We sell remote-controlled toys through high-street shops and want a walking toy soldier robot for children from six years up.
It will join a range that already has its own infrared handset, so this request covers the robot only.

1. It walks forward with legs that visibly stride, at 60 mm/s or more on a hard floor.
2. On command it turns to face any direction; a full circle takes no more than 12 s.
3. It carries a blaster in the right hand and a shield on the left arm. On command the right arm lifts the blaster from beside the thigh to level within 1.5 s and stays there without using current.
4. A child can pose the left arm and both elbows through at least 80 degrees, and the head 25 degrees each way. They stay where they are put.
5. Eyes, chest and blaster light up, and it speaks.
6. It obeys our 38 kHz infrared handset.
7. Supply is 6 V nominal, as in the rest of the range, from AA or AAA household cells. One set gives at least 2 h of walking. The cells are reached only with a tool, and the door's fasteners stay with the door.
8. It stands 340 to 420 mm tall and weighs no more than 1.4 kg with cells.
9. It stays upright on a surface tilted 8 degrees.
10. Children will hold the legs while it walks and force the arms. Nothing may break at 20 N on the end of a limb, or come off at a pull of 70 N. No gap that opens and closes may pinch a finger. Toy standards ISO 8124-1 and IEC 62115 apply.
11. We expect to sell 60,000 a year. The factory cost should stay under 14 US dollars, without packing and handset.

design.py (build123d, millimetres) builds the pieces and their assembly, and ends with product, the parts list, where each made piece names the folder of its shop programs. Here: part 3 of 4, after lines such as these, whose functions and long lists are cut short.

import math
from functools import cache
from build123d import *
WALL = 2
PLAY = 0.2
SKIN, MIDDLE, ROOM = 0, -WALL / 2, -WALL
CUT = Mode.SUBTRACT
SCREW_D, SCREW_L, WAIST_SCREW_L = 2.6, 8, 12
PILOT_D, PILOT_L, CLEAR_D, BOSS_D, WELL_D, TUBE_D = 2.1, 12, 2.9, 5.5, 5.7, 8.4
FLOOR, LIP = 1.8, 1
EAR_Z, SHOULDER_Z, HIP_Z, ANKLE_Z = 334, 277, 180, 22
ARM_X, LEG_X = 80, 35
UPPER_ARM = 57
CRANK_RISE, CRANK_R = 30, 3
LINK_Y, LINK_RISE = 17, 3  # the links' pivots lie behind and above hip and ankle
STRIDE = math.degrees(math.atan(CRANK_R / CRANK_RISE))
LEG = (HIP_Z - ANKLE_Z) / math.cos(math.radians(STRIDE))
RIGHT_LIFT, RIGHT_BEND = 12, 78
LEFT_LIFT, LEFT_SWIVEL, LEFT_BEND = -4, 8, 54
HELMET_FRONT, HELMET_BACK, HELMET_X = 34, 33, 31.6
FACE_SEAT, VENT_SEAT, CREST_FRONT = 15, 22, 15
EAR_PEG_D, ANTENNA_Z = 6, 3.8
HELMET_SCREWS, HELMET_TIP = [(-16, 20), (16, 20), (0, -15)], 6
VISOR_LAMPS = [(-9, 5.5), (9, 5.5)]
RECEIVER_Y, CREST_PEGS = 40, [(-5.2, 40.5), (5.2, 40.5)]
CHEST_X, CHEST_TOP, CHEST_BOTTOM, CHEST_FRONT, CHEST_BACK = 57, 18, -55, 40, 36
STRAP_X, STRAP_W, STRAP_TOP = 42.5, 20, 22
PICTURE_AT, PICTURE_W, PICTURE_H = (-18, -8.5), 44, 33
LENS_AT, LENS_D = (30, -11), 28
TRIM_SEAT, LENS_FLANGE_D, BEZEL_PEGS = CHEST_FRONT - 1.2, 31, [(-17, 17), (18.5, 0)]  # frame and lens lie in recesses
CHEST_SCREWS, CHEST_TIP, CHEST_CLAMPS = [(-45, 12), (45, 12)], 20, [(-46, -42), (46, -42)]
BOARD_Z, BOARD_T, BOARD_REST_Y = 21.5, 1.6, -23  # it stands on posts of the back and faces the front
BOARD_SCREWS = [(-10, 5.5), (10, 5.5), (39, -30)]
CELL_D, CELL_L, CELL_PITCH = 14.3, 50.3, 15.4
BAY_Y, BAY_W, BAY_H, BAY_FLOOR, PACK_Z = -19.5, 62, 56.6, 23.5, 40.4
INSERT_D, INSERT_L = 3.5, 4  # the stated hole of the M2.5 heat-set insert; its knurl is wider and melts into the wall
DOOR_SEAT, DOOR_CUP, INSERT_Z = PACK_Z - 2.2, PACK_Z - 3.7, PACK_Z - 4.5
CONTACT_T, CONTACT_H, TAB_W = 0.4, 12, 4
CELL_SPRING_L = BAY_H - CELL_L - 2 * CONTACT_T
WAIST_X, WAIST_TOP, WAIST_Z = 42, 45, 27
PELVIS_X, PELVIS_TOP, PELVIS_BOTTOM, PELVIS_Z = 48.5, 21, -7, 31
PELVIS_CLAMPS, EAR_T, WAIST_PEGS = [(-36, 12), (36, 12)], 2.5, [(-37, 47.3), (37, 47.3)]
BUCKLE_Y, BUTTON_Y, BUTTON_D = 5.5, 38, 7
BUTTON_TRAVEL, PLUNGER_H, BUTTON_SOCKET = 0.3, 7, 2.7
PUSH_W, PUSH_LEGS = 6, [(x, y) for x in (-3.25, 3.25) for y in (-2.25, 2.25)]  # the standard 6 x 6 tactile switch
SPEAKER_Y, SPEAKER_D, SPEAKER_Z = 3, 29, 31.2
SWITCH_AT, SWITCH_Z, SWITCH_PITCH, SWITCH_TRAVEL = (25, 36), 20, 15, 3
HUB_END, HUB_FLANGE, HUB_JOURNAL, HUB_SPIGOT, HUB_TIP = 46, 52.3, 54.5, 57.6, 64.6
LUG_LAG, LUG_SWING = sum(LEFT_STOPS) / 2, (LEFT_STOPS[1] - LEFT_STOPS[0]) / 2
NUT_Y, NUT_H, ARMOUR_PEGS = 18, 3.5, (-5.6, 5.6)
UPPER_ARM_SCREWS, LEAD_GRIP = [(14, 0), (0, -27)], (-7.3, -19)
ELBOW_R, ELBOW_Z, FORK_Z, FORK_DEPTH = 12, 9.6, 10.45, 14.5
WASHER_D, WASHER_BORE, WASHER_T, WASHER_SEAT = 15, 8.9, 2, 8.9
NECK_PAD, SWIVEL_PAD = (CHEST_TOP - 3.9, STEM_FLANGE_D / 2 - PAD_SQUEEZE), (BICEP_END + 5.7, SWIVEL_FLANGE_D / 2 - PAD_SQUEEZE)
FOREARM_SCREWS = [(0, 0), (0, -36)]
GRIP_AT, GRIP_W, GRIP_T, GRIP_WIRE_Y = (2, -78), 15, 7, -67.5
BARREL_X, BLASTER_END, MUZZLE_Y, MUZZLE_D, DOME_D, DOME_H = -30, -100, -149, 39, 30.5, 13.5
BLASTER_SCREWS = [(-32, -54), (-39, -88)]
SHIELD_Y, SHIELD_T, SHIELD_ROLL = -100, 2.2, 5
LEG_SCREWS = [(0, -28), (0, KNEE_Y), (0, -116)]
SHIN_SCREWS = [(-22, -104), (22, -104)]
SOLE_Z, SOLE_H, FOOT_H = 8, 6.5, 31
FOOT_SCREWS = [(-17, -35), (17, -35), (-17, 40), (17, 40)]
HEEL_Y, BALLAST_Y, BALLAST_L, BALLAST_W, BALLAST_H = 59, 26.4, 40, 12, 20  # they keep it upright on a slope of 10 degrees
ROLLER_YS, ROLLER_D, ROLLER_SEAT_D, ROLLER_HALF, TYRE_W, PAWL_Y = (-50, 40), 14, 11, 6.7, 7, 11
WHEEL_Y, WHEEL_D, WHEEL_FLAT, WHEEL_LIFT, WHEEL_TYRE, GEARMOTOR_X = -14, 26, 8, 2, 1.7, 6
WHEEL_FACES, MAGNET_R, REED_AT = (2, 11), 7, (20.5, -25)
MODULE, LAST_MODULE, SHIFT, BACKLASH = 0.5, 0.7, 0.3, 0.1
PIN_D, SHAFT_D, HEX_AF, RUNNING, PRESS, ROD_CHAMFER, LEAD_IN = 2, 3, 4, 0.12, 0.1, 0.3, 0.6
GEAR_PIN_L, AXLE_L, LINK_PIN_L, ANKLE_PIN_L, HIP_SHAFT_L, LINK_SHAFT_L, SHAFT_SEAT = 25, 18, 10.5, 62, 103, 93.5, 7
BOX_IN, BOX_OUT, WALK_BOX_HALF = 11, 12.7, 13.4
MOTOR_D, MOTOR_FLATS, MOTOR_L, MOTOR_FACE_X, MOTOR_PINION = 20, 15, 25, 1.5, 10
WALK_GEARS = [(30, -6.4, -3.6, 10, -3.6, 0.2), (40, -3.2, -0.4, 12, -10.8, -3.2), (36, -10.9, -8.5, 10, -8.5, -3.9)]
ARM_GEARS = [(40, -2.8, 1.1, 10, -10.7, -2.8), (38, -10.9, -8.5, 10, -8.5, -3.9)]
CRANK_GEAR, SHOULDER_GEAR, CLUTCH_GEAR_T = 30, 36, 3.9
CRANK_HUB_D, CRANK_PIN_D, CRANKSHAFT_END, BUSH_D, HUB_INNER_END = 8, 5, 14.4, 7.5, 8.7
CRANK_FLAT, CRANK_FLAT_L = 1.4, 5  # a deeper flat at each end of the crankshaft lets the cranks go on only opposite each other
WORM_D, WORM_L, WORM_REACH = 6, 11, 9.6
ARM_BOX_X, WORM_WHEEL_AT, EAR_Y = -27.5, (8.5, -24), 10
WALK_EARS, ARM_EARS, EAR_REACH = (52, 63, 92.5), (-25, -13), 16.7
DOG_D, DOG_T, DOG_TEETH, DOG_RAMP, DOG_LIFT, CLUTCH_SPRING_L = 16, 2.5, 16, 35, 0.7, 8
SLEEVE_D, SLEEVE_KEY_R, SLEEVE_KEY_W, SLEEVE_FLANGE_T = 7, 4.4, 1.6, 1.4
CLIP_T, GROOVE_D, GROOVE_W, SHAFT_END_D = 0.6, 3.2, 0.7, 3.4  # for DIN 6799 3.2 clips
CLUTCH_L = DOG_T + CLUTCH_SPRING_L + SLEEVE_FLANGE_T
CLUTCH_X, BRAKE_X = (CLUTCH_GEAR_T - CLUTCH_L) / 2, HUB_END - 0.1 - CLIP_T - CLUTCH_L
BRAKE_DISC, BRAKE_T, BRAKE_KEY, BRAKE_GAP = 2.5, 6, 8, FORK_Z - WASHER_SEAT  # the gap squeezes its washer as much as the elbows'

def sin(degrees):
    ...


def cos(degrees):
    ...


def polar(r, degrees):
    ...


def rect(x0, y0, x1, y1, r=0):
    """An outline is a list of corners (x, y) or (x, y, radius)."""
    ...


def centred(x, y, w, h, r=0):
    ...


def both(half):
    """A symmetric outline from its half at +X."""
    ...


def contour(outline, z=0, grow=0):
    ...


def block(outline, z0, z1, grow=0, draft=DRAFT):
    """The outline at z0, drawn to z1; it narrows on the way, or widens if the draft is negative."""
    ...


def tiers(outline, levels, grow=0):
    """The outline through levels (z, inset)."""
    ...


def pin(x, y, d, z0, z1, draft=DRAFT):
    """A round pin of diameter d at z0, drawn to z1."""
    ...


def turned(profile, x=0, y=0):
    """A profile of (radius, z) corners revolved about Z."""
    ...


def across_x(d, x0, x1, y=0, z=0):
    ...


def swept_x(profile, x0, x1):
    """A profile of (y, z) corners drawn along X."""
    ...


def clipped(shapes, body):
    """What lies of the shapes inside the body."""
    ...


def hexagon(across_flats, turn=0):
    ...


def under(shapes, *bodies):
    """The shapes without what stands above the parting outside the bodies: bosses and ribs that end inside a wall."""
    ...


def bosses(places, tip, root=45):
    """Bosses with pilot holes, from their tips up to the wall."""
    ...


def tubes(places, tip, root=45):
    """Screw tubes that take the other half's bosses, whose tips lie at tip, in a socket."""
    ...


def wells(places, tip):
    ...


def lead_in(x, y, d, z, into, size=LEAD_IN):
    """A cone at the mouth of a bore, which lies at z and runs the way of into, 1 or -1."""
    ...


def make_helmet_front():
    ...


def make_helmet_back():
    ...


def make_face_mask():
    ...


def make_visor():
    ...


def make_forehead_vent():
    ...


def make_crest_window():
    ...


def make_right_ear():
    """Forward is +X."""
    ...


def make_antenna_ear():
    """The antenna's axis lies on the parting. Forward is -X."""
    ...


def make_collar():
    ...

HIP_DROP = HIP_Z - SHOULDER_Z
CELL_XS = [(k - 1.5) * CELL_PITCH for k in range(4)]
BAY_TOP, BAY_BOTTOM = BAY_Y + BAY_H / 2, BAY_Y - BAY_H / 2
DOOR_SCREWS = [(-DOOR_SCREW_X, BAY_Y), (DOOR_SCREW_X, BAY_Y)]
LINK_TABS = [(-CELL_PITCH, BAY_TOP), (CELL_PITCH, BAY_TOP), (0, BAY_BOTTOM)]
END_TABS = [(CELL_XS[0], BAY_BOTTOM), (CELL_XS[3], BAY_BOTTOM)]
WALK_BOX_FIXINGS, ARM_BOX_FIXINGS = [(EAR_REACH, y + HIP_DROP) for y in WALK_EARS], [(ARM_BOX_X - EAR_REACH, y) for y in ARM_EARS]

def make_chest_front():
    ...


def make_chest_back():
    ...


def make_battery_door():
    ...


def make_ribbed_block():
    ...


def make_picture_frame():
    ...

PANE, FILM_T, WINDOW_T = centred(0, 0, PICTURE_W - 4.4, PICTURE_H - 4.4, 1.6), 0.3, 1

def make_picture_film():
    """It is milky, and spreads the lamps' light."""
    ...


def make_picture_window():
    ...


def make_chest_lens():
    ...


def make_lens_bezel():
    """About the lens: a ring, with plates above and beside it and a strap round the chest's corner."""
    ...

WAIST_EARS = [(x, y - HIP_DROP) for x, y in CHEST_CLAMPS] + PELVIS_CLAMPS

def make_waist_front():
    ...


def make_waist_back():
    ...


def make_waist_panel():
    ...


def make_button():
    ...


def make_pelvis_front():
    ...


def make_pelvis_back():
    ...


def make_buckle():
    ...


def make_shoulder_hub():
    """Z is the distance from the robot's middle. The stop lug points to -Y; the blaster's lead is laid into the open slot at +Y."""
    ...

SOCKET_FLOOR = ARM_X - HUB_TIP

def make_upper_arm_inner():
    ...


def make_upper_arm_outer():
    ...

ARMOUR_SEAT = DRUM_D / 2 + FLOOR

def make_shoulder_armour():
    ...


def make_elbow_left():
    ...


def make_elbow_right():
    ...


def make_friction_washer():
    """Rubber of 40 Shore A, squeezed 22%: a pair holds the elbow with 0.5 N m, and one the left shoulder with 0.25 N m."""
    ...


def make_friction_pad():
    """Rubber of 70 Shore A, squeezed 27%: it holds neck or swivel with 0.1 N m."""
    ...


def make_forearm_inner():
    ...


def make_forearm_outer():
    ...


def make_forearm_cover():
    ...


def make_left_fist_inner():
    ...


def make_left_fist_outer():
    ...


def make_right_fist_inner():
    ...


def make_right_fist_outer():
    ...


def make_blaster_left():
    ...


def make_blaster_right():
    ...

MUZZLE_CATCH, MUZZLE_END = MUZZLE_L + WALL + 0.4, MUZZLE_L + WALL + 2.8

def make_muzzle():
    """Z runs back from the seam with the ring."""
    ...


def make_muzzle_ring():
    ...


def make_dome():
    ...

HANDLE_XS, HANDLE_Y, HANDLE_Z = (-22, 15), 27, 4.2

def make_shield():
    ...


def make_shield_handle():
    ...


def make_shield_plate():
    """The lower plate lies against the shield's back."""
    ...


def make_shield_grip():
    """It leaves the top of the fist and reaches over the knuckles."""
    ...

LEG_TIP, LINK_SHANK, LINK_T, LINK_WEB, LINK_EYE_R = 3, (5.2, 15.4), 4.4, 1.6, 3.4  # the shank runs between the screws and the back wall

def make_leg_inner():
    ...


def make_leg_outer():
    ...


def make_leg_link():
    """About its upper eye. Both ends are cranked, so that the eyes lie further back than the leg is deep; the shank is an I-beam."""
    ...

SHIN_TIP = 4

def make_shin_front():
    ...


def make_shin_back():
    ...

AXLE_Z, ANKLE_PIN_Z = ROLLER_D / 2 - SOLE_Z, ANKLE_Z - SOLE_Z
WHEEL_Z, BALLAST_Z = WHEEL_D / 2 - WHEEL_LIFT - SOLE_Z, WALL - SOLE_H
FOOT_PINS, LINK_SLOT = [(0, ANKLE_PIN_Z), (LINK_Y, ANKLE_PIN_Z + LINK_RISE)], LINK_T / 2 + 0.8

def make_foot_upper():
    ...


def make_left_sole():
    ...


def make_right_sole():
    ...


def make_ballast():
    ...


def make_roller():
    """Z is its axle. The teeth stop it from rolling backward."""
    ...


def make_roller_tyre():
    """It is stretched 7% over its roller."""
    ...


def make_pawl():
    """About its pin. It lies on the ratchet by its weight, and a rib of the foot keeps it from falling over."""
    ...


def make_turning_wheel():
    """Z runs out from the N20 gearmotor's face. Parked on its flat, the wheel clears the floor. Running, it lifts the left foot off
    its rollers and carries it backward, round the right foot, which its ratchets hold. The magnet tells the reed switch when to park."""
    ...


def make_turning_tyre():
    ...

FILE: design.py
# ---------------------------------------------------------------- Gear trains (X runs backward, Y up, Z along the axles)

def pitch_radius(teeth, module=MODULE):
    return module * teeth / 2


def toothed(teeth, shift, z0, z1, addendum=1, module=MODULE):
    """Involute teeth of 20 degrees, one of them on +X. Those of the last stages have rounded roots."""
    pitch, blend = pitch_radius(teeth, module), 0.2 if module == LAST_MODULE else 0
    base, root, tip = pitch * cos(20), pitch + module * (shift - 1.25), pitch + module * (shift + addendum)
    involute = lambda r: math.degrees(math.tan(a := math.acos(min(base / r, 1))) - a)
    thickness = module * (math.pi / 2 + 2 * shift * math.tan(math.radians(20))) - BACKLASH / 2
    half = lambda r: math.degrees(thickness / 2 / pitch) + involute(pitch) - involute(r)
    foot, edges = root + blend, []
    start = base if base > foot + 0.02 else foot
    for k in range(teeth):
        at = lambda r, side, wider=0, tooth=k: (*polar(r, 360 * tooth / teeth + side * (half(max(r, foot)) + math.degrees(wider / r))), z0)
        for side in (-1, 1):
            edges.append(Edge.make_three_point_arc(at(start, side), at((start + tip) / 2, side), at(tip, side)))
            edges += [Edge.make_line(at(foot, side), at(start, side))] if start > foot else []
            edges += [Edge.make_three_point_arc(at(root, side, blend), at(root + 0.3 * blend, side, 0.3 * blend), at(foot, side))] if blend else []
        edges += [Edge.make_line(at(tip, -1), at(tip, 1)), Edge.make_line(at(root, 1, blend), at(root, -1, blend, k + 1))]
    return Solid.extrude(Face(Wire(edges)), (0, 0, z1 - z0))


def cluster(wheel, wheel_from, wheel_to, pinion, pinion_from, pinion_to, shift=-SHIFT, last=False):
    with BuildPart() as gear:
        add([toothed(wheel, shift, wheel_from, wheel_to), toothed(pinion, SHIFT, pinion_from, pinion_to, *((1, LAST_MODULE) if last else (0.9, MODULE)))])
        Hole((PIN_D + RUNNING) / 2)
    return gear.part


@cache
def make_first_walk_gear():
    return cluster(*WALK_GEARS[0])


@cache
def make_second_walk_gear():
    return cluster(*WALK_GEARS[1])


@cache
def make_third_walk_gear():
    return cluster(*WALK_GEARS[2], last=True)


@cache
def make_worm_wheel():
    return cluster(*ARM_GEARS[0], shift=0)


@cache
def make_arm_gear():
    return cluster(*ARM_GEARS[1], last=True)


def face_teeth(height, r0, r1):
    """Radial V teeth under z = 0."""
    half = (height + 0.1) / math.tan(math.radians(DOG_RAMP))
    tooth = swept_x([(-half, 0.1), (0, -height), (half, 0.1)], r0, r1)
    return [tooth.rotate(Axis.Z, 360 * k / DOG_TEETH) for k in range(DOG_TEETH)]


def dog_grooves():
    """The grooves for the dog's teeth, and the bore, which turns on the shaft's corners when the clutch slips."""
    return [*face_teeth(DOG_LIFT + 0.02, 5.9, DOG_D / 2 + 0.3), pin(0, 0, HEX_AF / cos(30) + 0.1, 1, -CLUTCH_GEAR_T - 1, 0)]


def clutch_gear(teeth):
    with BuildPart() as gear:
        add(toothed(teeth, -SHIFT, -CLUTCH_GEAR_T, 0, module=LAST_MODULE))
        add(dog_grooves(), mode=CUT)
    return gear.part


@cache
def make_crank_gear():
    return clutch_gear(CRANK_GEAR)


@cache
def make_shoulder_gear():
    return clutch_gear(SHOULDER_GEAR)


def spline(z0, z1, grow=0, draft=0):
    """Six keys, on the corners of the shaft's hexagon."""
    key = block(rect(2, -SLEEVE_KEY_W / 2, SLEEVE_KEY_R, SLEEVE_KEY_W / 2), z0, z1, grow, draft)
    return [pin(0, 0, SLEEVE_D + 2 * grow, z0, z1, draft)] + [key.rotate(Axis.Z, 60 * k) for k in range(6)]

@cache
def make_clutch_sleeve():
    """The dog slides on its keys, far enough from the axis for the ramps to lift it under torque; its flange seats the spring."""
    with BuildPart() as sleeve:
        add([*spline(0.3, CLUTCH_L - SLEEVE_FLANGE_T, draft=-0.55), pin(0, 0, CLUTCH_SPRING["outer"], CLUTCH_L - SLEEVE_FLANGE_T, CLUTCH_L, 0)])
        add([block(hexagon(HEX_AF + 0.1), CLUTCH_L / 2, end, draft=-0.55) for end in (0, CLUTCH_L + 1)], mode=CUT)
    return sleeve.part


@cache
def make_clutch_dog():
    """Greased, and under the spring's 35 N, it clicks over at 0.3 N m (0.24 to 0.38 as friction varies)."""
    with BuildPart() as dog:
        add([pin(0, 0, DOG_D, 0, DOG_T, 0), *face_teeth(DOG_LIFT, 6.2, DOG_D / 2 - 0.2)])
        add(spline(-1, DOG_T + 1, 0.13), mode=CUT)
    return dog.part


@cache
def make_brake_collar():
    """It turns with the left shoulder's shaft. Its nose centres the rubber washer, which its flange squeezes against the brake plate."""
    with BuildPart() as collar:
        add([pin(0, 0, DOG_D, BRAKE_GAP, BRAKE_GAP + 2.5, 0), *[pin(0, 0, WASHER_BORE - 0.4, BRAKE_GAP, end, 0.55) for end in (0.3, CLUTCH_L)]])
        add([block(hexagon(HEX_AF + 0.1), CLUTCH_L / 2, end, draft=-0.55) for end in (0, CLUTCH_L + 1)], mode=CUT)
    return collar.part


@cache
def make_brake_plate():
    """The left shoulder's washer rubs on its dry face; the square sits in the chest's bulkhead."""
    with BuildPart() as plate:
        add([pin(0, 0, DOG_D + 2.5, -BRAKE_DISC, 0, 0), block(centred(0, 0, BRAKE_KEY, BRAKE_KEY), -BRAKE_DISC, -BRAKE_T, draft=0.55)])
        add(pin(0, 0, HEX_AF / cos(30) + 0.1, 1, -BRAKE_T - 1, 0), mode=CUT)
    return plate.part


@cache
def make_crank():
    """The hexagon carries the torque, its deeper flat sets the phase, and the leg's lever keeps the crank on it."""
    with BuildPart() as crank:
        add([pin(0, 0, CRANK_HUB_D, BOX_OUT + 0.3, HUB_INNER_END, 0.55), pin(0, 0, 13, BOX_OUT + 0.3, 15.4, 0), pin(-CRANK_R, 0, CRANK_PIN_D, 15.4, 19.4, 0.55)])
        socket = tiers(hexagon(HEX_AF - PRESS), [(HUB_INNER_END, -0.3), (HUB_INNER_END + 0.4, 0), (CRANKSHAFT_END, 0)])  # with a lead-in
        add(socket.cut(block(rect(-3, CRANK_FLAT + 0.03, 3, 3), CRANKSHAFT_END - CRANK_FLAT_L + 0.5, CRANKSHAFT_END + 1, draft=0)), mode=CUT)
        chamfer(crank.edges().sort_by(Axis.Z)[-1], 0.4)
    return crank.part


@cache
def make_shaft_bush():
    """It turns with the hexagon shaft and runs in the gearbox, between a clip and the wall."""
    with BuildPart() as bush:
        add([pin(0, 0, BUSH_D + 2, HUB_INNER_END, BOX_IN - 0.2, 0), pin(0, 0, BUSH_D, BOX_IN - 0.2, BOX_OUT - 0.1, 0)])
        add(block(hexagon(HEX_AF + 0.05), 0, 20, draft=0), mode=CUT)
    return bush.part


def meshed(spin, teeth, at, other_teeth, other_at):
    """How far the other gear is turned, so that its teeth lie in this one's gaps."""
    line = math.degrees(math.atan2(other_at[1] - at[1], other_at[0] - at[0]))
    return line + 180 + 180 / other_teeth - (spin - line) * teeth / other_teeth


def walk_train():
    """Place and spin of each axle from the crank up to the motor."""
    axles, wheel = [((0, CRANK_RISE), 0)], CRANK_GEAR
    for next_wheel, pinion in [(g[0], g[3]) for g in reversed(WALK_GEARS)] + [(0, MOTOR_PINION)]:
        at, spin = axles[-1]
        above = (0, at[1] + pitch_radius(wheel + pinion, MODULE if axles[1:] else LAST_MODULE))
        axles, wheel = axles + [(above, meshed(spin, wheel, at, pinion, above))], next_wheel
    return axles


def arm_train():
    """Place and spin of the shoulder gear, the arm gear and the worm wheel."""
    (_, _, _, wheel_pinion, _, _), (gear, _, _, gear_pinion, _, _) = ARM_GEARS
    a, b, c = pitch_radius(SHOULDER_GEAR + gear_pinion, LAST_MODULE), pitch_radius(gear + wheel_pinion), math.hypot(*WORM_WHEEL_AT)
    at = polar(a, math.degrees(math.atan2(WORM_WHEEL_AT[1], WORM_WHEEL_AT[0]) - math.acos((a * a + c * c - b * b) / (2 * a * c))))
    spin = meshed(LUG_LAG - RIGHT_LIFT, SHOULDER_GEAR, (0, 0), gear_pinion, at)
    return [((0, 0), LUG_LAG - RIGHT_LIFT), (at, spin), (WORM_WHEEL_AT, meshed(spin, gear, at, wheel_pinion, WORM_WHEEL_AT))]


WALK_AXLES, ARM_AXLES = walk_train(), arm_train()
WALK_MOTOR_Y = WALK_AXLES[-1][0][1]
WORM_Y, ARM_MOTOR_FACE = WORM_WHEEL_AT[1] - pitch_radius(ARM_GEARS[0][0]) - WORM_D / 2, WORM_WHEEL_AT[0] - WORM_REACH
WALK_BOX = [(-6, -5.5, 4), (LINK_Y + 5, -5.5, 4), (LINK_Y + 5, 8, 6), (WALK_BOX_HALF, 16, 6), (WALK_BOX_HALF, 97.8, 2.5), (-5, 97.8, 4), (-WALK_BOX_HALF, 87, 6), (-WALK_BOX_HALF, 18, 10), (-6, 6, 6)]
HIP_SHAFTS = [(0, 0), (LINK_Y, LINK_RISE)]
ARM_BOX = [(15.3, 15.3, 14), (-15.3, 15.3, 14), (-19, -9, 6), (-19, -27.5, 1), (-31, -27.5, 2.5), (-31, -46.5, 2.5), (21.3, -46.5, 4), (21.3, -14, 10), (15.3, -6, 6)]
WALK_BOX_SCREWS, ARM_BOX_SCREWS = [(0, 11), (0, 92.8)], [(-14.2, -12), (16.8, -42)]
WALK_PINS, ARM_PINS = [a[0] for a in WALK_AXLES[1:4]], [a[0] for a in ARM_AXLES[1:]]
BOX_WALL = BOX_OUT - BOX_IN


def box_body(outline, grow=SKIN):
    return tiers(outline, [(0, 0), (BOX_OUT + grow, 0.14)], grow)


def pin_holes(pins):
    return [pin(x, y, PIN_D + 0.03, GEAR_PIN_L / 2 + 0.2, -1, -0.55) for x, y in pins]


def box_half(outline, screws, screwed, pins, ends, journal, ties=()):
    """A tray with the bosses of the gears' pins, which reach down to the gears' ends, and the output's bearing."""
    with BuildPart() as half:
        add([box_body(outline)] + [pin(x, y, 4.6, BOX_OUT - 1, BOX_OUT + 1.1, 5) for x, y in pins])
        add(box_body(outline, -BOX_WALL), mode=CUT)
        add([pin(x, y, 4.3, end, BOX_IN + 0.5, -0.55) for (x, y), end in zip(pins, ends) if end < BOX_IN])
        add(under(tubes(screws, LIP) if screwed else bosses(screws, -LIP) + [block(tie, 0, 20, draft=-0.55) for tie in ties], box_body(outline, -BOX_WALL / 2)))
        add(pin_holes(pins) + wells(screws, LIP) * screwed, mode=CUT)
        add(pin(*journal, BOX_IN - 1, BOX_OUT + 1, 0), mode=CUT)
    return half.part


def thrust_post(axle, toward, pinion_to):
    """It stands beside a gear's pin, clear of the next wheel, and bears on the pinion's end."""
    at = Vector(axle) + (Vector(toward) - Vector(axle)).normalized() * 2.9
    return pin(at.X, at.Y, 3.2, pinion_to + 0.3, BOX_IN + 0.5, -0.55)


def box_ears(heights):
    """Slotted ears for the screws that hold a gearbox in the chest."""
    return [block(rect(EAR_Y - 0.04, y - 4, EAR_Y + FLOOR + 0.04, y + 4), BOX_OUT - 1, EAR_REACH + 3.3, draft=0.5).cut(
        block(centred(EAR_Y, y, 8, CLEAR_D), EAR_REACH - CLEAR_D / 2, 25, draft=-0.55)) for y in heights]


def ear_gussets(heights):
    """They make a channel of each ear: the walking gearbox is the spine from the legs to the chest."""
    return [block(rect(EAR_Y - 4.5, y + s * 3.1, EAR_Y + FLOOR - 0.1, y + s * 4.6), BOX_OUT - 1, EAR_REACH + 3.2, draft=0.5) for y in heights for s in (1, -1)]


MOTOR_SEAT, MOTOR_BACK = centred(0, WALK_MOTOR_Y, MOTOR_D + 0.1, MOTOR_FLATS + 0.1, 4), MOTOR_FACE_X + MOTOR_L + 0.1


def motor_room(grow=0):
    return block(MOTOR_SEAT, MOTOR_BACK + grow, 0, grow, -0.55)


def crush_ribs():
    """Six ribs centre the motor at its face, which fixes the first mesh, and grip it further in."""
    mouth, floor, r = MOTOR_FACE_X + 0.2, MOTOR_BACK + 0.5, 0.6
    rib = [(0, mouth), (0.2, mouth), (r, mouth + 1), (r + 0.24, floor), (0, floor)]
    spots = [(x, s * (MOTOR_FLATS / 2 + r)) for x in (-4, 4) for s in (1, -1)] + [(s * (MOTOR_D / 2 + r), 0) for s in (1, -1)]
    return [turned(rib, x, WALK_MOTOR_Y + y) for x, y in spots]


def hip_bosses():
    """Each runs into the wall beside it."""
    hip, link = [(-5, -4.5, 3), (3.2, -4.5), (3.2, 3.2, 3), (-5, 3.2)], [(-3.2, -3.2, 3), (4, -3.2), (4, 3.2), (-3.2, 3.2, 3)]
    return [block(o, BOX_OUT - SHAFT_SEAT, BOX_IN + 0.5, draft=-0.55).moved(Pos(*at)) for o, at in zip((hip, link), HIP_SHAFTS)]


def hip_holes(mouth, into, tight=False):
    """The hip's and the links' shafts are pushed in from the left. In that half the holes are hexagons, whose flats give locally and spare the boss a hoop strain."""
    bore = block(hexagon(SHAFT_D - PRESS), 5, 15, draft=0) if tight else pin(0, 0, SHAFT_D + 0.02, 5, 15, 0)
    return [tool for x, y in HIP_SHAFTS for tool in (bore.moved(Pos(x, y)), lead_in(x, y, SHAFT_D, mouth, into))]


@cache
def make_walk_gearbox_left():
    with BuildPart() as half:
        add(box_half(WALK_BOX, WALK_BOX_SCREWS, True, WALK_PINS, (0, 0, 0.45), (0, CRANK_RISE, CRANK_HUB_D + PLAY)))
        add([tiers(MOTOR_SEAT, [(MOTOR_FACE_X, 0), (BOX_IN + 0.5, -0.15), (MOTOR_BACK + BOX_WALL, 0.05)], BOX_WALL), thrust_post(WALK_PINS[0], (0, CRANK_RISE), WALK_GEARS[2][5]), *hip_bosses()])
        add(box_ears(WALK_EARS) + ear_gussets(WALK_EARS))
        add(block(rect(-BOARD_Z, BOARD_REST_Y - HIP_DROP - 0.8, 1 - WALK_BOX_HALF, BOARD_REST_Y - HIP_DROP + 0.8), 0, 8, draft=0.5))  # the board rests on it
        add([motor_room(), block(centred(0, WALK_MOTOR_Y, 17, 10.6, 3), 25, 30, draft=0), *hip_holes(BOX_OUT, -1, tight=True), *pin_holes(WALK_PINS[2:])], mode=CUT)
        add(crush_ribs())
    return half.part


@cache
def make_walk_gearbox_right():
    with BuildPart() as half:
        add(box_half(WALK_BOX, WALK_BOX_SCREWS, False, WALK_PINS, (BOX_IN, BOX_IN, 6.65), (0, CRANK_RISE, CRANK_HUB_D + PLAY), [rect(-2.4, 94.2, 2.4, 97)]))
        add([pin(x, WALK_MOTOR_Y + 1, 3.6, 0.05 - MOTOR_FACE_X, BOX_IN + 0.5, -0.55) for x in (-7, 7)])  # they bear on the motor's face
        add(hip_bosses())
        add(hip_holes(BOX_OUT - SHAFT_SEAT, 1), mode=CUT)
        mirror(about=Plane.XY, mode=Mode.REPLACE)
    return half.part


def motor_cradle():
    """Ribs round the arm motor, and before and behind it."""
    rib = lambda x, top: block(rect(x - 0.6, WORM_Y - 8.5, x + 0.6, top), 0, BOX_IN + 0.5, draft=-0.55)
    room = clipped([across_x(MOTOR_D + 0.1, -40, 0, WORM_Y)], block(centred(-20, WORM_Y, 50, MOTOR_FLATS + 0.3), -1, 12, draft=0.55))
    return [rib(ARM_MOTOR_FACE - 6, WORM_Y + 9.2).cut(*room), rib(ARM_MOTOR_FACE - 21, WORM_Y + 8.5).cut(*room),
            rib(ARM_MOTOR_FACE + 0.75, WORM_Y + 2).cut(across_x(6.2, -5, 5, WORM_Y), block(centred(0, WORM_Y + 3, 10, 6), -1, 3.1, draft=0)), rib(ARM_MOTOR_FACE - MOTOR_L - 0.75, WORM_Y - 5.3)]


def arm_box_notches():
    """For the motor's leads."""
    return [block(centred(-30, WORM_Y, 5, 7), -1, 9, draft=0.55)]


@cache
def make_arm_gearbox_left():
    with BuildPart() as half:
        add(box_half(ARM_BOX, ARM_BOX_SCREWS, True, ARM_PINS, (1.6, 1.35), (0, 0, BUSH_D + PLAY)))
        add([*motor_cradle(), thrust_post(ARM_PINS[0], (0, 0), ARM_GEARS[1][5])])
        add(arm_box_notches(), mode=CUT)
    return half.part


@cache
def make_arm_gearbox_right():
    with BuildPart() as half:
        add(box_half(ARM_BOX, ARM_BOX_SCREWS, False, ARM_PINS, (BOX_IN, BOX_IN), (0, 0, BUSH_D + PLAY), [rect(-18.2, -14.4, -15.6, -9.6)]))
        add(motor_cradle() + box_ears(ARM_EARS))
        add(arm_box_notches(), mode=CUT)
        mirror(about=Plane.XY, mode=Mode.REPLACE)
    return half.part


# ---------------------------------------------------------------- Shafts, springs, contacts and board

def rod(d, length):
    with BuildPart() as wire:
        Cylinder(d / 2, length)
        chamfer(wire.edges().filter_by(GeomType.CIRCLE), ROD_CHAMFER)
    return wire.part


# Hexagon shafts, from the face of their gear or plate: the two ends, and the back of that gear or plate
CRANKSHAFT = (-CRANKSHAFT_END - CLUTCH_X, CRANKSHAFT_END - CLUTCH_X, -CLUTCH_GEAR_T)
SHOULDER_SHAFT = (-HUB_JOURNAL - ARM_BOX_X - CLUTCH_X, BOX_OUT - 0.2 - CLUTCH_X, -CLUTCH_GEAR_T)
BRAKE_SHAFT = (-BRAKE_T - 2.1, HUB_JOURNAL - BRAKE_X, -BRAKE_T)


def clip_grooves(back):
    """Where each groove starts. The two clips take the thrust of the spring or, in the brake, of the squeezed washer."""
    return back - CLIP_T, CLUTCH_L + CLIP_T - GROOVE_W


def hexagon_shaft(start, end, back):
    with BuildPart() as shaft:
        with BuildSketch(Plane.XY.offset(start)):
            RegularPolygon(HEX_AF / 2, 6, major_radius=False)
        extrude(amount=end - start)
        tip, rim = SHAFT_END_D / 2, SHAFT_END_D / 2 + 1
        grooves = [p for z in clip_grooves(back) for p in ((rim, z), (GROOVE_D / 2, z), (GROOVE_D / 2, z + GROOVE_W), (rim, z + GROOVE_W))]
        add(turned([(0, start), (tip, start), (rim, start + 1), *grooves, (rim, end - 1), (tip, end), (0, end)]), mode=Mode.INTERSECT)
    return shaft.part


def make_gear_pin():
    return rod(PIN_D, GEAR_PIN_L)


def make_axle():
    return rod(PIN_D, AXLE_L)


def make_link_pin():
    return rod(SHAFT_D, LINK_PIN_L)


def make_ankle_pin():
    return rod(SHAFT_D, ANKLE_PIN_L)


def make_hip_shaft():
    return rod(SHAFT_D, HIP_SHAFT_L)


def make_link_shaft():
    return rod(SHAFT_D, LINK_SHAFT_L)


def make_crankshaft():
    with BuildPart() as shaft:
        add(hexagon_shaft(*CRANKSHAFT))
        add([block(rect(-3, CRANK_FLAT, 3, 3), end + way * CRANK_FLAT_L, end - way, draft=0) for end, way in zip(CRANKSHAFT, (1, -1))], mode=CUT)
    return shaft.part


def make_shoulder_shaft():
    return hexagon_shaft(*SHOULDER_SHAFT)


def make_brake_shaft():
    return hexagon_shaft(*BRAKE_SHAFT)


CLUTCH_SPRING = {"wire": 1.1, "outer": 11.4, "active_coils": 2.5, "free_length": 13.7, "fitted_length": CLUTCH_SPRING_L}
CELL_SPRING = {"wire": 0.45, "outer": 5.5, "active_coils": 4, "free_length": 11, "fitted_length": CELL_SPRING_L}


def coil(spring):
    with BuildPart() as tube:
        with BuildSketch():
            Circle(spring["outer"] / 2)
            Circle(spring["outer"] / 2 - spring["wire"], mode=CUT)
        extrude(amount=spring["fitted_length"])
    return tube.part


def make_clutch_spring():
    return coil(CLUTCH_SPRING)


def make_cell_spring():
    return coil(CELL_SPRING)


LINK_CONTACT_W, END_CONTACT_W, TAB_L, TAB_HOLE, TAB_HOLE_Y, STAKE = 2 * CELL_PITCH - 1.6, CELL_PITCH - 1.6, 6, 1.5, -4, 0.4


def contact_outline(width, staked):
    """A plate whose tab is pushed through the bay's floor, and is then staked wider behind it."""
    lug = [(TAB_W / 2, -WALL - 1), (TAB_W / 2 + STAKE, -WALL - 0.5), (TAB_W / 2 + STAKE, -WALL - 0.02), (TAB_W / 2, -WALL - 0.02)] * staked
    return both([(TAB_W / 2, -TAB_L, 0.8), *lug, (TAB_W / 2, 0), (width / 2, 0, 0.8), (width / 2, CONTACT_H, 0.8)])


def contact(width, staked=True):
    with BuildPart() as plate:
        add(block(contact_outline(width, staked), 0, CONTACT_T, draft=0))
        with Locations((0, TAB_HOLE_Y)):
            Hole(TAB_HOLE / 2)
    return plate.part


def make_link_contact():
    return contact(LINK_CONTACT_W)


def make_end_contact():
    return contact(END_CONTACT_W)


BOARD = [(-36, -26, 2), (-13, -26, 1.5), (-13, -34, 2), (43, -34, 2), (43, 3, 2), (37, 10, 2), (-36, 10, 2)]  # about the shoulder axis
BOARD_HOLE_D = 2.7
# Keyed JST sockets, no two alike, so that each plug fits only its own: middle, series and number of pins
SOCKET_SERIES = {"XH": (2.5, 9.8), "PH": (2, 8), "ZH": (1.5, 5.6)}  # pitch, and height with the plug
SOCKETS = {"arm": (-7.5, -30, "PH", 3), "speaker": (2, -30, "ZH", 4), "button": (10.5, -30, "ZH", 3), "battery": (19, -29.5, "XH", 2), "foot": (29.5, -30, "PH", 4),
           "walk": (38.5, -22.5, "PH", 2), "head": (0, 5.5, "PH", 5), "blaster": (-27, 6.5, "ZH", 2)}


def socket_pad(name, number):
    x, y, series, pins = SOCKETS[name]
    return x + SOCKET_SERIES[series][0] * (number - (pins + 1) / 2), y


def make_main_board():
    with BuildPart() as board:
        extrude(Face(contour(BOARD)), BOARD_T, dir=(0, 0, 1))
        with Locations(BOARD_SCREWS):
            Hole(BOARD_HOLE_D / 2)
    return board.part


# ---------------------------------------------------------------- Bought parts

def make_tapping_screw(d, length):
    head = 1.9 * d
    with BuildPart() as screw:
        add(turned([(0, -length), (0.1 * d, -length), (d / 2, 0.8 * d - length), (d / 2, 0), (head / 2, 0), (head / 2, 0.48 * d), (head / 3, 0.83 * d), (0, 0.83 * d)]))
        add([block(centred(0, 0, w * d, h * d), d, 0.35 * d, draft=0) for w, h in ((1, 0.22), (0.22, 1))], mode=CUT)
    return screw.part


def make_machine_screw(length):
    """ISO 7045 M2.5"""
    with BuildPart() as screw:
        add(turned([(0, -length), (1.25, -length), (1.25, 0), (2.5, 0), (2.5, 1.2), (1.7, 2.1), (0, 2.1)]))
        add([block(centred(0, 0, w, h), 3, 0.9, draft=0) for w, h in ((2.6, 0.6), (0.6, 2.6))], mode=CUT)
    return screw.part


def make_nut():
    """M2.5 with a nylon insert, to the pattern of DIN 985."""
    with BuildPart() as nut:
        with BuildSketch():
            RegularPolygon(2.5, 6, major_radius=False)
        extrude(amount=2.4)
        add(pin(0, 0, 4.8, 2.4, NUT_H, 15))
        Hole(1.25)
    return nut.part


def ring(outside, inside, z0, z1):
    with BuildPart() as tube:
        add(pin(0, 0, outside, z0, z1, 0))
        Hole(inside / 2)
    return tube.part


def make_insert():
    return ring(INSERT_D, 2.5, -INSERT_L, 0)


def make_retainer():
    return ring(4.6, 2.5, 0, 0.5)


def make_clip():
    """DIN 6799 3.2, open toward +X."""
    with BuildPart() as clip:
        add(ring(7, GROOVE_D, 0, CLIP_T))
        add(block(rect(0, -1.4, 4, 1.4), -1, 1, draft=0), mode=CUT)
    return clip.part


def make_magnet():
    with BuildPart() as magnet:
        add(pin(0, 0, 4, 0, 2, 0))
    return magnet.part


def make_reed_switch():
    with BuildPart() as switch:
        add([block(centred(0, 0, 2.5, 10), -1.25, 1.25, draft=0)] + [block(centred(0, y, 0.5, 0.5), 1.25, 3.5, draft=0) for y in (-4, 4)])
    return switch.part


def make_cell():
    with BuildPart() as cell:
        add(turned([(0, 0), (CELL_D / 2, 0, 0.5), (CELL_D / 2, CELL_L - 1.2, 0.5), (2.55, CELL_L - 1.2), (2.55, CELL_L), (0, CELL_L)]))
    return cell.part


def make_led(d, height):
    with BuildPart() as led:
        add(turned([(0, 0), (d / 2 + 0.4, 0), (d / 2 + 0.4, 1), (d / 2, 1), (d / 2, height, d / 2 - 0.15), (0, height)]))
        add([block(centred(x, 0, 0.5, 0.5), 0, -4, draft=0) for x in (-1.25, 1.25)])
    return led.part


def make_motor():
    """The case of a 130 motor, with its two tags."""
    with BuildPart() as motor:
        with BuildSketch():
            Circle(MOTOR_D / 2)
            Rectangle(MOTOR_D, MOTOR_FLATS, mode=Mode.INTERSECT)
        extrude(amount=-MOTOR_L)
        add([pin(0, 0, 6, 0, 1.6, 0), pin(0, 0, 10, -MOTOR_L, -MOTOR_L - 2, 0)] + [block(centred(x, 0, 0.4, 1.8), -MOTOR_L, -MOTOR_L - 3, draft=0) for x in (-6.6, 6.6)])
        add(pin(0, 0, PIN_D + 0.06, -MOTOR_L + 1, 2, 0), mode=CUT)
    return motor.part


def make_motor_rotor():
    with BuildPart() as rotor:
        add(pin(0, 0, PIN_D, -MOTOR_L + 1.1, 9.5, 0))
    return rotor.part


def make_motor_pinion():
    with BuildPart() as pinion:
        add(toothed(MOTOR_PINION, SHIFT, 4.4, 9.4, 0.9))
        Hole(PIN_D / 2 - 0.015)
    return pinion.part


LEAD = math.pi * MODULE


def make_worm():
    """One right-hand start; a groove crosses +X at WORM_REACH."""
    mouth, root = LEAD / 4 + 0.025 + 0.6 * math.tan(math.radians(20)), LEAD / 4 + 0.025 - 0.625 * math.tan(math.radians(20))
    groove = Plane.XZ * Face(contour([(WORM_D / 2 - 0.625, -root), (WORM_D / 2 + 0.6, -mouth), (WORM_D / 2 + 0.6, mouth), (WORM_D / 2 - 0.625, root)]))
    turn = Solid.sweep(groove, Wire([Edge.make_helix(LEAD, LEAD, WORM_D / 2)]), is_frenet=True)
    with BuildPart() as worm:
        add(pin(0, 0, WORM_D + 2 * MODULE, 2, 2 + WORM_L, 0))
        for k in range(-4, 3):
            add(turn.moved(Pos(0, 0, WORM_REACH + k * LEAD)), mode=CUT)
        add(pin(0, 0, PIN_D - 0.03, 0, 20, 0), mode=CUT)
    return worm.part


def make_gearmotor():
    """N20: gearbox and motor, 12 x 10."""
    with BuildPart() as motor:
        add(block(centred(0, 0, 12, 10), 0, -9, draft=0))
        add(clipped([pin(0, 0, 12, -9, -24, 0)], block(centred(0, 0, 14, 10), 0, -30, draft=0)))
        add([pin(0, 0, 4, 0, 0.7, 0)] + [block(centred(x, 3, 0.4, 1.5), -24, -26, draft=0) for x in (-3.5, 3.5)])
        add(pin(0, 0, 3.06, -4, 1, 0), mode=CUT)
    return motor.part


def make_gearmotor_shaft():
    with BuildPart() as shaft:
        add(pin(0, 0, 3, -3.9, 10, 0))
        add(block(rect(1, -2, 2, 2), 1.2, 11, draft=0), mode=CUT)
    return shaft.part


def make_speaker():
    with BuildPart() as speaker:
        add(turned([(0, 0.8), (SPEAKER_D / 2 - 2, 0.4), (SPEAKER_D / 2 - 2, 0), (SPEAKER_D / 2, 0), (SPEAKER_D / 2, 2), (8, 3), (8, 5), (0, 5)]))
        add([block(centred(x, 10.5, 2, 2), 2, 3.6, draft=0) for x in (-2.5, 2.5)])
    return speaker.part


def make_receiver():
    with BuildPart() as receiver:
        add([block(centred(0, -0.8, 6, 6.5), 0, -3.5, draft=0), pin(0, 0, 3.6, 0, 1.4, 20)])
        add([block(centred(x, -5.5, 0.5, 4), -1.5, -2, draft=0) for x in (-2.5, 0, 2.5)])
    return receiver.part


def make_push_switch():
    with BuildPart() as switch:
        add([block(centred(0, 0, PUSH_W, PUSH_W), 0, 3.5, draft=0)] + [block(centred(x, y, 0.3, 0.7), 1.5, -3.5, draft=0) for x, y in PUSH_LEGS])
        add([block(centred(0, y, 6.8, 0.7), 1.2, 1.5, draft=0) for _, y in PUSH_LEGS[:2]])
        add(pin(0, 0, 3.6, 2.5 - BUTTON_TRAVEL, 4, 0), mode=CUT)
    return switch.part


def make_push_switch_plunger():
    with BuildPart() as plunger:
        add(pin(0, 0, 3.5, 2.5, PLUNGER_H, 0))
    return plunger.part


def make_power_switch():
    with BuildPart() as switch:
        add([block(centred(0, 0, 19.5, 5.8), 0, -0.5, draft=0), block(centred(0, 0, 10.4, 5.8), 0, -5, draft=0)] + [block(centred(x, 0, 0.5, 1.4), -5, -7.5, draft=0) for x in (-3, 0, 3)])
        add([block(centred(0, 0, 3 + SWITCH_TRAVEL, 3.1), 1, -3, draft=0)] + [pin(s * SWITCH_PITCH / 2, 0, 2.4, -1, 1, 0) for s in (1, -1)], mode=CUT)
    return switch.part


def make_power_switch_slider():
    with BuildPart() as slider:
        add(block(centred(0, 0, 3, 3), -2.95, 9, draft=0))
    return slider.part


# ---------------------------------------------------------------- Places

FRONT = Location(Plane.XZ)  # drawn facing forward
LEFT = Location(Plane.YZ)  # drawn facing the robot's left, +x
RIGHT = Rot(0, 0, 180) * LEFT
OVER = Rot(180, 0, 0)

head, chest, hips = (Pos(0, 0, z) * FRONT for z in (EAR_Z, SHOULDER_Z, HIP_Z))
shoulders = Pos(0, 0, SHOULDER_Z)
right_arm, left_arm = Pos(-ARM_X, 0, SHOULDER_Z) * Rot(-RIGHT_LIFT, 0, 0), Pos(ARM_X, 0, SHOULDER_Z) * Rot(-LEFT_LIFT, 0, 0)
right_hub, left_hub = shoulders * Rot(LUG_LAG - RIGHT_LIFT, 0, 0), shoulders * Rot(LUG_LAG - LEFT_LIFT, 0, 0)
right_elbow, left_elbow = right_arm * Pos(0, 0, -UPPER_ARM), left_arm * Pos(0, 0, -UPPER_ARM) * Rot(0, 0, LEFT_SWIVEL)
right_fore, left_fore = right_elbow * Rot(-RIGHT_BEND, 0, 0), left_elbow * Rot(-LEFT_BEND, 0, 0)
upper_arms, elbows, forearms = (right_arm * RIGHT, left_arm * LEFT), (right_elbow * LEFT, left_elbow * LEFT), (right_fore * RIGHT, left_fore * LEFT)
blaster = right_fore * LEFT
muzzle, muzzle_front = (blaster * Pos(BARREL_X, MUZZLE_Y, 0) * Rot(turn, 0, 0) for turn in (-90, 90))
shield = left_fore * Pos(0, 0, SHIELD_Y) * OVER * Rot(0, 0, SHIELD_ROLL)
right_leg, left_leg = (Pos(s * LEG_X, 0, HIP_Z) * Rot(s * STRIDE, 0, 0) for s in (-1, 1))
legs, shins = (right_leg * RIGHT, left_leg * LEFT), (right_leg * FRONT, left_leg * FRONT)
links = [Pos(0, LINK_Y, LINK_RISE) * leg * LEFT for leg in (right_leg, left_leg)]
right_foot, left_foot = feet = [Pos(s * LEG_X, s * LEG * sin(STRIDE), SOLE_Z) for s in (-1, 1)]
rollers = [foot * Pos(0, y, AXLE_Z) * LEFT for foot in feet for y in ROLLER_YS]
pawls = [roller * Pos(PAWL_Y, 0) for roller in rollers]
gearmotor = left_foot * Pos(GEARMOTOR_X, WHEEL_Y, WHEEL_Z) * LEFT
reed_switch = left_foot * Pos(*REED_AT, WHEEL_Z)
walk_box, arm_box = Pos(0, 0, HIP_Z) * LEFT, Pos(ARM_BOX_X, 0, SHOULDER_Z) * LEFT
crank, third_gear, second_gear, first_gear, walk_axis = (walk_box * Pos(*at) * Rot(0, 0, spin) for at, spin in WALK_AXLES)
shoulder_axis, arm_gear, worm_wheel = (arm_box * Pos(*at) * Rot(0, 0, spin) for at, spin in ARM_AXLES)
walk_motor, walk_rotor = (place * Pos(0, 0, MOTOR_FACE_X) * OVER for place in (walk_box * Pos(0, WALK_MOTOR_Y), walk_axis))
arm_motor = arm_box * Pos(ARM_MOTOR_FACE, WORM_Y) * Rot(0, 90, 0)
arm_rotor = arm_motor * Rot(0, 0, 90 - (ARM_AXLES[2][1] + 90) * ARM_GEARS[0][0])
dogs, brake = [place * Pos(0, 0, CLUTCH_X) for place in (crank, shoulder_axis)], left_hub * LEFT * Pos(0, 0, BRAKE_X)
clips = [place * Pos(0, 0, z) for place, (*_, back) in zip((*dogs, brake), (CRANKSHAFT, SHOULDER_SHAFT, BRAKE_SHAFT)) for z in (back - CLIP_T, CLUTCH_L)]
board = chest * Pos(0, 0, BOARD_Z)
power_switch = hips * Pos(*SWITCH_AT, -SWITCH_Z) * Rot(0, 180, 0)
push_switch = hips * Pos(0, BUTTON_Y, WAIST_Z)
speaker = hips * Pos(0, SPEAKER_Y, -SPEAKER_Z)
receiver = head * Pos(0, RECEIVER_Y, CREST_FRONT - WALL)
visor_lamps = [head * Pos(x, y, FACE_SEAT - 2.6) for x, y in VISOR_LAMPS]
blaster_lamp = muzzle * Pos(0, 0, MUZZLE_END + 1) * OVER
contacts = [Pos(x, BAY_FLOOR, SHOULDER_Z + y - CONTACT_T * (y == BAY_TOP)) for x, y in LINK_TABS + END_TABS]
cell_springs = [Pos(x, BAY_FLOOR + CELL_D / 2 + 0.05, SHOULDER_Z + BAY_Y) * Rot(180 * (k % 2), 0, 0) * Pos(0, 0, CONTACT_T - BAY_H / 2) for k, x in enumerate(CELL_XS)]
door_screws = [chest * Pos(x, y) * OVER for x, y in DOOR_SCREWS]
armours = (shoulders * Rot(-RIGHT_LIFT, 0, 0) * Rot(0, 0, 180), shoulders * Rot(-LEFT_LIFT, 0, 0))


def screwed(place, spots, side, tip):
    """Screws in the wells of the half on that side of the parting."""
    return [place * Pos(x, y, side * (tip + FLOOR)) * Rot(90 - 90 * side, 0, 0) for x, y in spots]


SIDES = ("right", "left")
SCREWS = {
    "helmet": screwed(head, HELMET_SCREWS, -1, -HELMET_TIP),
    "chest": screwed(chest, CHEST_SCREWS, -1, -CHEST_TIP),
    "board": screwed(board, BOARD_SCREWS, 1, BOARD_T - FLOOR),
    "walk ears": screwed(chest, WALK_BOX_FIXINGS, 1, -EAR_Y - FLOOR),
    "arm ears": screwed(chest, ARM_BOX_FIXINGS, 1, -EAR_Y - FLOOR),
    "walk box": screwed(walk_box, WALK_BOX_SCREWS, 1, LIP),
    "arm box": screwed(arm_box, ARM_BOX_SCREWS, 1, LIP),
    "blaster": screwed(blaster, BLASTER_SCREWS, 1, 0),
}
for k, side in enumerate(SIDES):
    SCREWS |= {
        f"{side} hub": screwed(upper_arms[k], [(0, 0)], 1, -SOCKET_FLOOR),
        f"{side} upper arm": screwed(upper_arms[k], UPPER_ARM_SCREWS, -1, 0),
        f"{side} forearm": screwed(forearms[k], FOREARM_SCREWS, -1, 0),
        f"{side} fist": screwed(forearms[k], [(GRIP_AT[0] * (2 * k - 1), GRIP_AT[1])], -1, 0),
        f"{side} leg": screwed(legs[k], LEG_SCREWS, -1, -LEG_TIP),
        f"{side} shin": screwed(shins[k], SHIN_SCREWS, -1, -SHIN_TIP),
        f"{side} foot": screwed(feet[k], FOOT_SCREWS, -1, 0),
    }

if __name__ == "__main__":
    screw, small_screw, small_led = make_tapping_screw(SCREW_D, SCREW_L), make_tapping_screw(2.2, 5), make_led(3, 5.16)
    waist_screw = make_tapping_screw(SCREW_D, WAIST_SCREW_L)
    motor, rotor, cell, gear_pin, axle = make_motor(), make_motor_rotor(), make_cell(), make_gear_pin(), make_axle()
    assembly = Compound(children=[
        chest * make_chest_back(),  # Chest back
        chest * make_chest_front(),  # Chest front
        chest * make_battery_door(),  # Battery door
        *[Pos(x, 0, SHOULDER_Z + STRAP_TOP) * make_ribbed_block() for x in (-STRAP_X, STRAP_X)],  # Ribbed block
        Pos(0, 0, SHOULDER_Z + CHEST_TOP) * make_collar(),  # Collar
        chest * Pos(*PICTURE_AT, TRIM_SEAT) * make_picture_frame(),  # Picture frame
        chest * Pos(*PICTURE_AT, TRIM_SEAT) * make_picture_film(),  # Picture film
        chest * Pos(*PICTURE_AT, TRIM_SEAT + FILM_T) * make_picture_window(),  # Picture window
        chest * Pos(*LENS_AT, CHEST_FRONT) * make_chest_lens(),  # Chest lens
        chest * Pos(*LENS_AT, CHEST_FRONT) * make_lens_bezel(),  # Lens bezel

        hips * make_waist_front(),  # Waist front
        hips * make_waist_back(),  # Waist back
        hips * make_waist_panel(),  # Waist panel
        push_switch * Pos(0, 0, PLUNGER_H - BUTTON_SOCKET) * make_button(),  # Button
        hips * make_pelvis_front(),  # Pelvis front
        hips * make_pelvis_back(),  # Pelvis back
        hips * Pos(0, BUCKLE_Y, PELVIS_Z) * make_buckle(),  # Buckle
        head * make_helmet_front(),  # Helmet front
        head * make_helmet_back(),  # Helmet back
        head * make_face_mask(),  # Face mask
        head * make_visor(),  # Visor
        head * make_forehead_vent(),  # Forehead vent
        head * make_crest_window(),  # Crest window
        Pos(-HELMET_X, 0, EAR_Z) * RIGHT * make_right_ear(),  # Right ear
        Pos(HELMET_X + ANTENNA_Z, 0, EAR_Z) * LEFT * make_antenna_ear(),  # Antenna ear
        *[place * make_shoulder_hub() for place in (right_hub * RIGHT, left_hub * LEFT)],  # Shoulder hub
        *[place * make_shoulder_armour() for place in armours],  # Shoulder armour
        *[place * make_upper_arm_inner() for place in upper_arms],  # Upper arm inner
        *[place * make_upper_arm_outer() for place in upper_arms],  # Upper arm outer
        *[place * make_elbow_left() for place in elbows],  # Elbow left
        *[place * make_elbow_right() for place in elbows],  # Elbow right
        *[place * Pos(0, 0, middle - WASHER_T / 2) * make_friction_washer() for place, middle in (*((elbow, s * (WASHER_SEAT + FORK_Z) / 2) for elbow in elbows for s in (1, -1)), (brake, BRAKE_GAP / 2))],  # Friction washer
        *[place * make_friction_pad() for place in (*(arm * Pos(0, *SWIVEL_PAD) for arm in upper_arms), chest * Rot(0, 180, 0) * Pos(0, *NECK_PAD))],  # Friction pad
        *[place * make_forearm_inner() for place in forearms],  # Forearm inner
        *[place * make_forearm_outer() for place in forearms],  # Forearm outer
        *[place * make_forearm_cover() for place in forearms],  # Forearm cover
        forearms[0] * make_right_fist_inner(),  # Right fist inner
        forearms[0] * make_right_fist_outer(),  # Right fist outer
        forearms[1] * make_left_fist_inner(),  # Left fist inner
        forearms[1] * make_left_fist_outer(),  # Left fist outer
        blaster * make_blaster_left(),  # Blaster left
        blaster * make_blaster_right(),  # Blaster right
        muzzle * make_muzzle(),  # Muzzle
        muzzle_front * make_muzzle_ring(),  # Muzzle ring
        muzzle_front * make_dome(),  # Dome
        forearms[1] * make_shield_grip(),  # Shield grip
        shield * make_shield(),  # Shield
        shield * Pos(0, 0, HANDLE_Z) * make_shield_handle(),  # Shield handle
        shield * make_shield_plate(),  # Shield plate
        *[place * make_leg_inner() for place in legs],  # Leg inner
        *[place * make_leg_outer() for place in legs],  # Leg outer
        *[place * make_leg_link() for place in links],  # Leg link
        *[place * make_shin_front() for place in shins],  # Shin front
        *[place * make_shin_back() for place in shins],  # Shin back
        *[place * make_foot_upper() for place in feet],  # Foot upper
        right_foot * make_right_sole(),  # Right sole
        left_foot * make_left_sole(),  # Left sole
        *[foot * Pos(0, BALLAST_Y, BALLAST_Z + BALLAST_H / 2) * make_ballast() for foot in feet],  # Ballast
        *[place * make_roller() for place in rollers],  # Roller
        *[place * make_roller_tyre() for place in rollers],  # Roller tyre
        *[place * make_pawl() for place in pawls],  # Pawl
        *[place * axle for place in rollers + pawls],  # Axle
        *[foot * Pos(0, 0, ANKLE_PIN_Z) * LEFT * make_ankle_pin() for foot in feet],  # Ankle pin
        *[foot * Pos(0, *FOOT_PINS[1]) * LEFT * make_link_pin() for foot in feet],  # Link pin
        gearmotor * make_gearmotor(),  # Turning gearmotor
        gearmotor * make_gearmotor_shaft(),  # Turning gearmotor shaft
        gearmotor * make_turning_wheel(),  # Turning wheel
        gearmotor * make_turning_tyre(),  # Turning tyre
        gearmotor * Pos(-MAGNET_R, 0, WHEEL_FACES[1] - 2) * make_magnet(),  # Magnet
        reed_switch * make_reed_switch(),  # Reed switch
        walk_box * make_walk_gearbox_left(),  # Walk gearbox left
        walk_box * make_walk_gearbox_right(),  # Walk gearbox right
        walk_box * make_hip_shaft(),  # Hip shaft
        walk_box * Pos(LINK_Y, LINK_RISE) * make_link_shaft(),  # Link shaft
        first_gear * make_first_walk_gear(),  # First walk gear
        second_gear * make_second_walk_gear(),  # Second walk gear
        third_gear * make_third_walk_gear(),  # Third walk gear
        dogs[0] * make_crank_gear(),  # Crank gear
        dogs[0] * make_crankshaft(),  # Crankshaft
        *[crank * Rot(0, turn, 0) * make_crank() for turn in (180, 0)],  # Crank
        arm_box * make_arm_gearbox_left(),  # Arm gearbox left
        arm_box * make_arm_gearbox_right(),  # Arm gearbox right
        worm_wheel * make_worm_wheel(),  # Worm wheel
        arm_gear * make_arm_gear(),  # Arm gear
        dogs[1] * make_shoulder_gear(),  # Shoulder gear
        dogs[1] * make_shoulder_shaft(),  # Shoulder shaft
        *[shoulder_axis * Rot(0, turn, 0) * make_shaft_bush() for turn in (180, 0)],  # Shaft bush
        *[place * gear_pin for place in (first_gear, second_gear, third_gear, worm_wheel, arm_gear)],  # Gear pin
        *[place * make_clutch_dog() for place in dogs],  # Clutch dog
        *[place * Pos(0, 0, DOG_T) * make_clutch_spring() for place in dogs],  # Clutch spring
        *[place * make_clutch_sleeve() for place in dogs],  # Clutch sleeve
        *[place * make_clip() for place in clips],  # Clip
        brake * make_brake_shaft(),  # Brake shaft
        brake * make_brake_collar(),  # Brake collar
        shoulders * LEFT * Pos(0, 0, BRAKE_X) * make_brake_plate(),  # Brake plate
        *[place * motor for place in (walk_motor, arm_motor)],  # Motor
        *[place * rotor for place in (walk_rotor, arm_rotor)],  # Motor rotor
        walk_rotor * make_motor_pinion(),  # Motor pinion
        arm_rotor * make_worm(),  # Worm
        *[place * make_link_contact() for place in contacts[:3]],  # Link contact
        *[place * make_end_contact() for place in contacts[3:]],  # End contact
        *[place * make_cell_spring() for place in cell_springs],  # Cell spring
        *[place * Pos(0, 0, CELL_SPRING_L) * cell for place in cell_springs],  # Cell
        board * make_main_board(),  # Main board
        power_switch * make_power_switch(),  # Power switch
        power_switch * Pos(SWITCH_TRAVEL / 2, 0) * make_power_switch_slider(),  # Power switch slider
        push_switch * make_push_switch(),  # Push switch
        push_switch * make_push_switch_plunger(),  # Push switch plunger
        speaker * make_speaker(),  # Speaker
        receiver * make_receiver(),  # Infrared receiver
        *[place * small_led for place in visor_lamps],  # Visor LED
        blaster_lamp * make_led(5, 8.6),  # Blaster LED
        *[place * screw for places in SCREWS.values() for place in places],  # Screw
        *[place * waist_screw for place in screwed(hips, WAIST_EARS, -1, EAR_T)],  # Waist screw
        *[power_switch * Pos(s * SWITCH_PITCH / 2, 0, -0.5) * OVER * small_screw for s in (1, -1)],  # Switch screw
        *[place * Pos(ARM_X, 0, ARMOUR_SEAT) * make_machine_screw(10) for place in armours],  # Armour screw
        *[place * Pos(ARM_X, 0, NUT_Y) * OVER * make_nut() for place in armours],  # Armour nut
        *[place * Pos(0, 0, DOOR_SEAT) * make_machine_screw(6) for place in door_screws],  # Door screw
        *[place * Pos(0, 0, DOOR_CUP - 0.5) * make_retainer() for place in door_screws],  # Door screw retainer
        *[place * Pos(0, 0, INSERT_Z) * make_insert() for place in door_screws],  # Door insert
    ])

    BLUE, BLACK, GREY, GOLD, SILVER, RED, WHITE = "#14284e plastic", "#141418 plastic", "#34343a plastic", "#b9a272 paint", "#b4b2ac paint", "#8c1020 plastic", "white plastic"
    POM = "acetal (POM)"
    made = [
        ("ABS", BLUE, ["Chest back", "Chest front", "Battery door", "Pelvis front", "Pelvis back", "Forehead vent", "Right ear", "Shoulder armour", "Forearm cover", "Shin front", "Shin back"]),
        ("ABS", BLACK, ["Ribbed block", "Collar", "Waist front", "Waist back", "Upper arm inner", "Upper arm outer", "Elbow left", "Elbow right", "Forearm inner", "Forearm outer",
                        "Right fist inner", "Right fist outer", "Left fist inner", "Left fist outer", "Blaster left", "Blaster right", "Shield grip", "Leg inner", "Leg outer",
                        "Foot upper", "Right sole", "Left sole"]),
        ("ABS", GREY, ["Helmet front", "Helmet back", "Waist panel"]),
        ("ABS", GOLD, ["Face mask", "Picture frame", "Lens bezel", "Buckle", "Shield handle", "Shield plate"]),
        ("ABS", SILVER, ["Muzzle", "Muzzle ring"]),
        ("ABS", "#85858c paint", ["Shield"]),
        ("ABS", "#b81424 plastic", ["Button"]),
        ("ABS", WHITE, ["Walk gearbox left", "Walk gearbox right", "Arm gearbox left", "Arm gearbox right"]),
        ("PC", "#380612 plastic", ["Visor", "Chest lens"]),
        ("PC", "#160a10 plastic", ["Crest window"]),
        ("PC", RED, ["Dome"]),
        ("PC", "clear", ["Picture window"]),
        ("PET", "#3a7cb4 plastic", ["Picture film"]),
        ("PVC", BLUE, ["Antenna ear"]),  # a soft, plasticised grade
        (POM, WHITE, ["Shoulder hub", "Roller", "First walk gear", "Third walk gear", "Crank", "Arm gear", "Shaft bush", "Clutch dog"]),
        (POM, BLACK, ["Leg link"]),
        ("PA6", "#e4dcc4 plastic", ["Second walk gear", "Crank gear", "Worm wheel", "Shoulder gear", "Brake plate", "Brake collar", "Clutch sleeve", "Pawl", "Turning wheel"]),
        ("TPE", "black rubber", ["Roller tyre", "Turning tyre"]),
        ("rubber NBR", "black rubber", ["Friction washer", "Friction pad"]),
        ("steel C45", "nickel", ["Gear pin", "Axle", "Link pin", "Ankle pin", "Hip shaft", "Link shaft"]),
        ("free-cutting steel 11SMnPb30", "nickel", ["Crankshaft", "Shoulder shaft", "Brake shaft"]),
        ("mild steel S235", "zinc steel", ["Ballast"]),
        ("spring steel", "nickel", ["Cell spring"]),
        ("spring steel", "steel", ["Clutch spring"]),
        ("steel DC01", "nickel", ["Link contact", "End contact"]),
        ("FR4", "green", ["Main board"]),
    ]
    MOTOR = "130-size DC motor 6 V, 8000 rpm at 1.5 mN m and 0.4 A, 1.2 A stalled, with 100 nF across its tags"
    GEARMOTOR, PUSH, SLIDE = "N20 geared DC motor 6 V, 150:1, 90 rpm at 0.05 N m, 0.13 N m and 0.7 A stalled", "tactile switch 6 x 6 x 7, 12 V 50 mA", "slide switch 3 A 6 V, flange holes 15 apart"
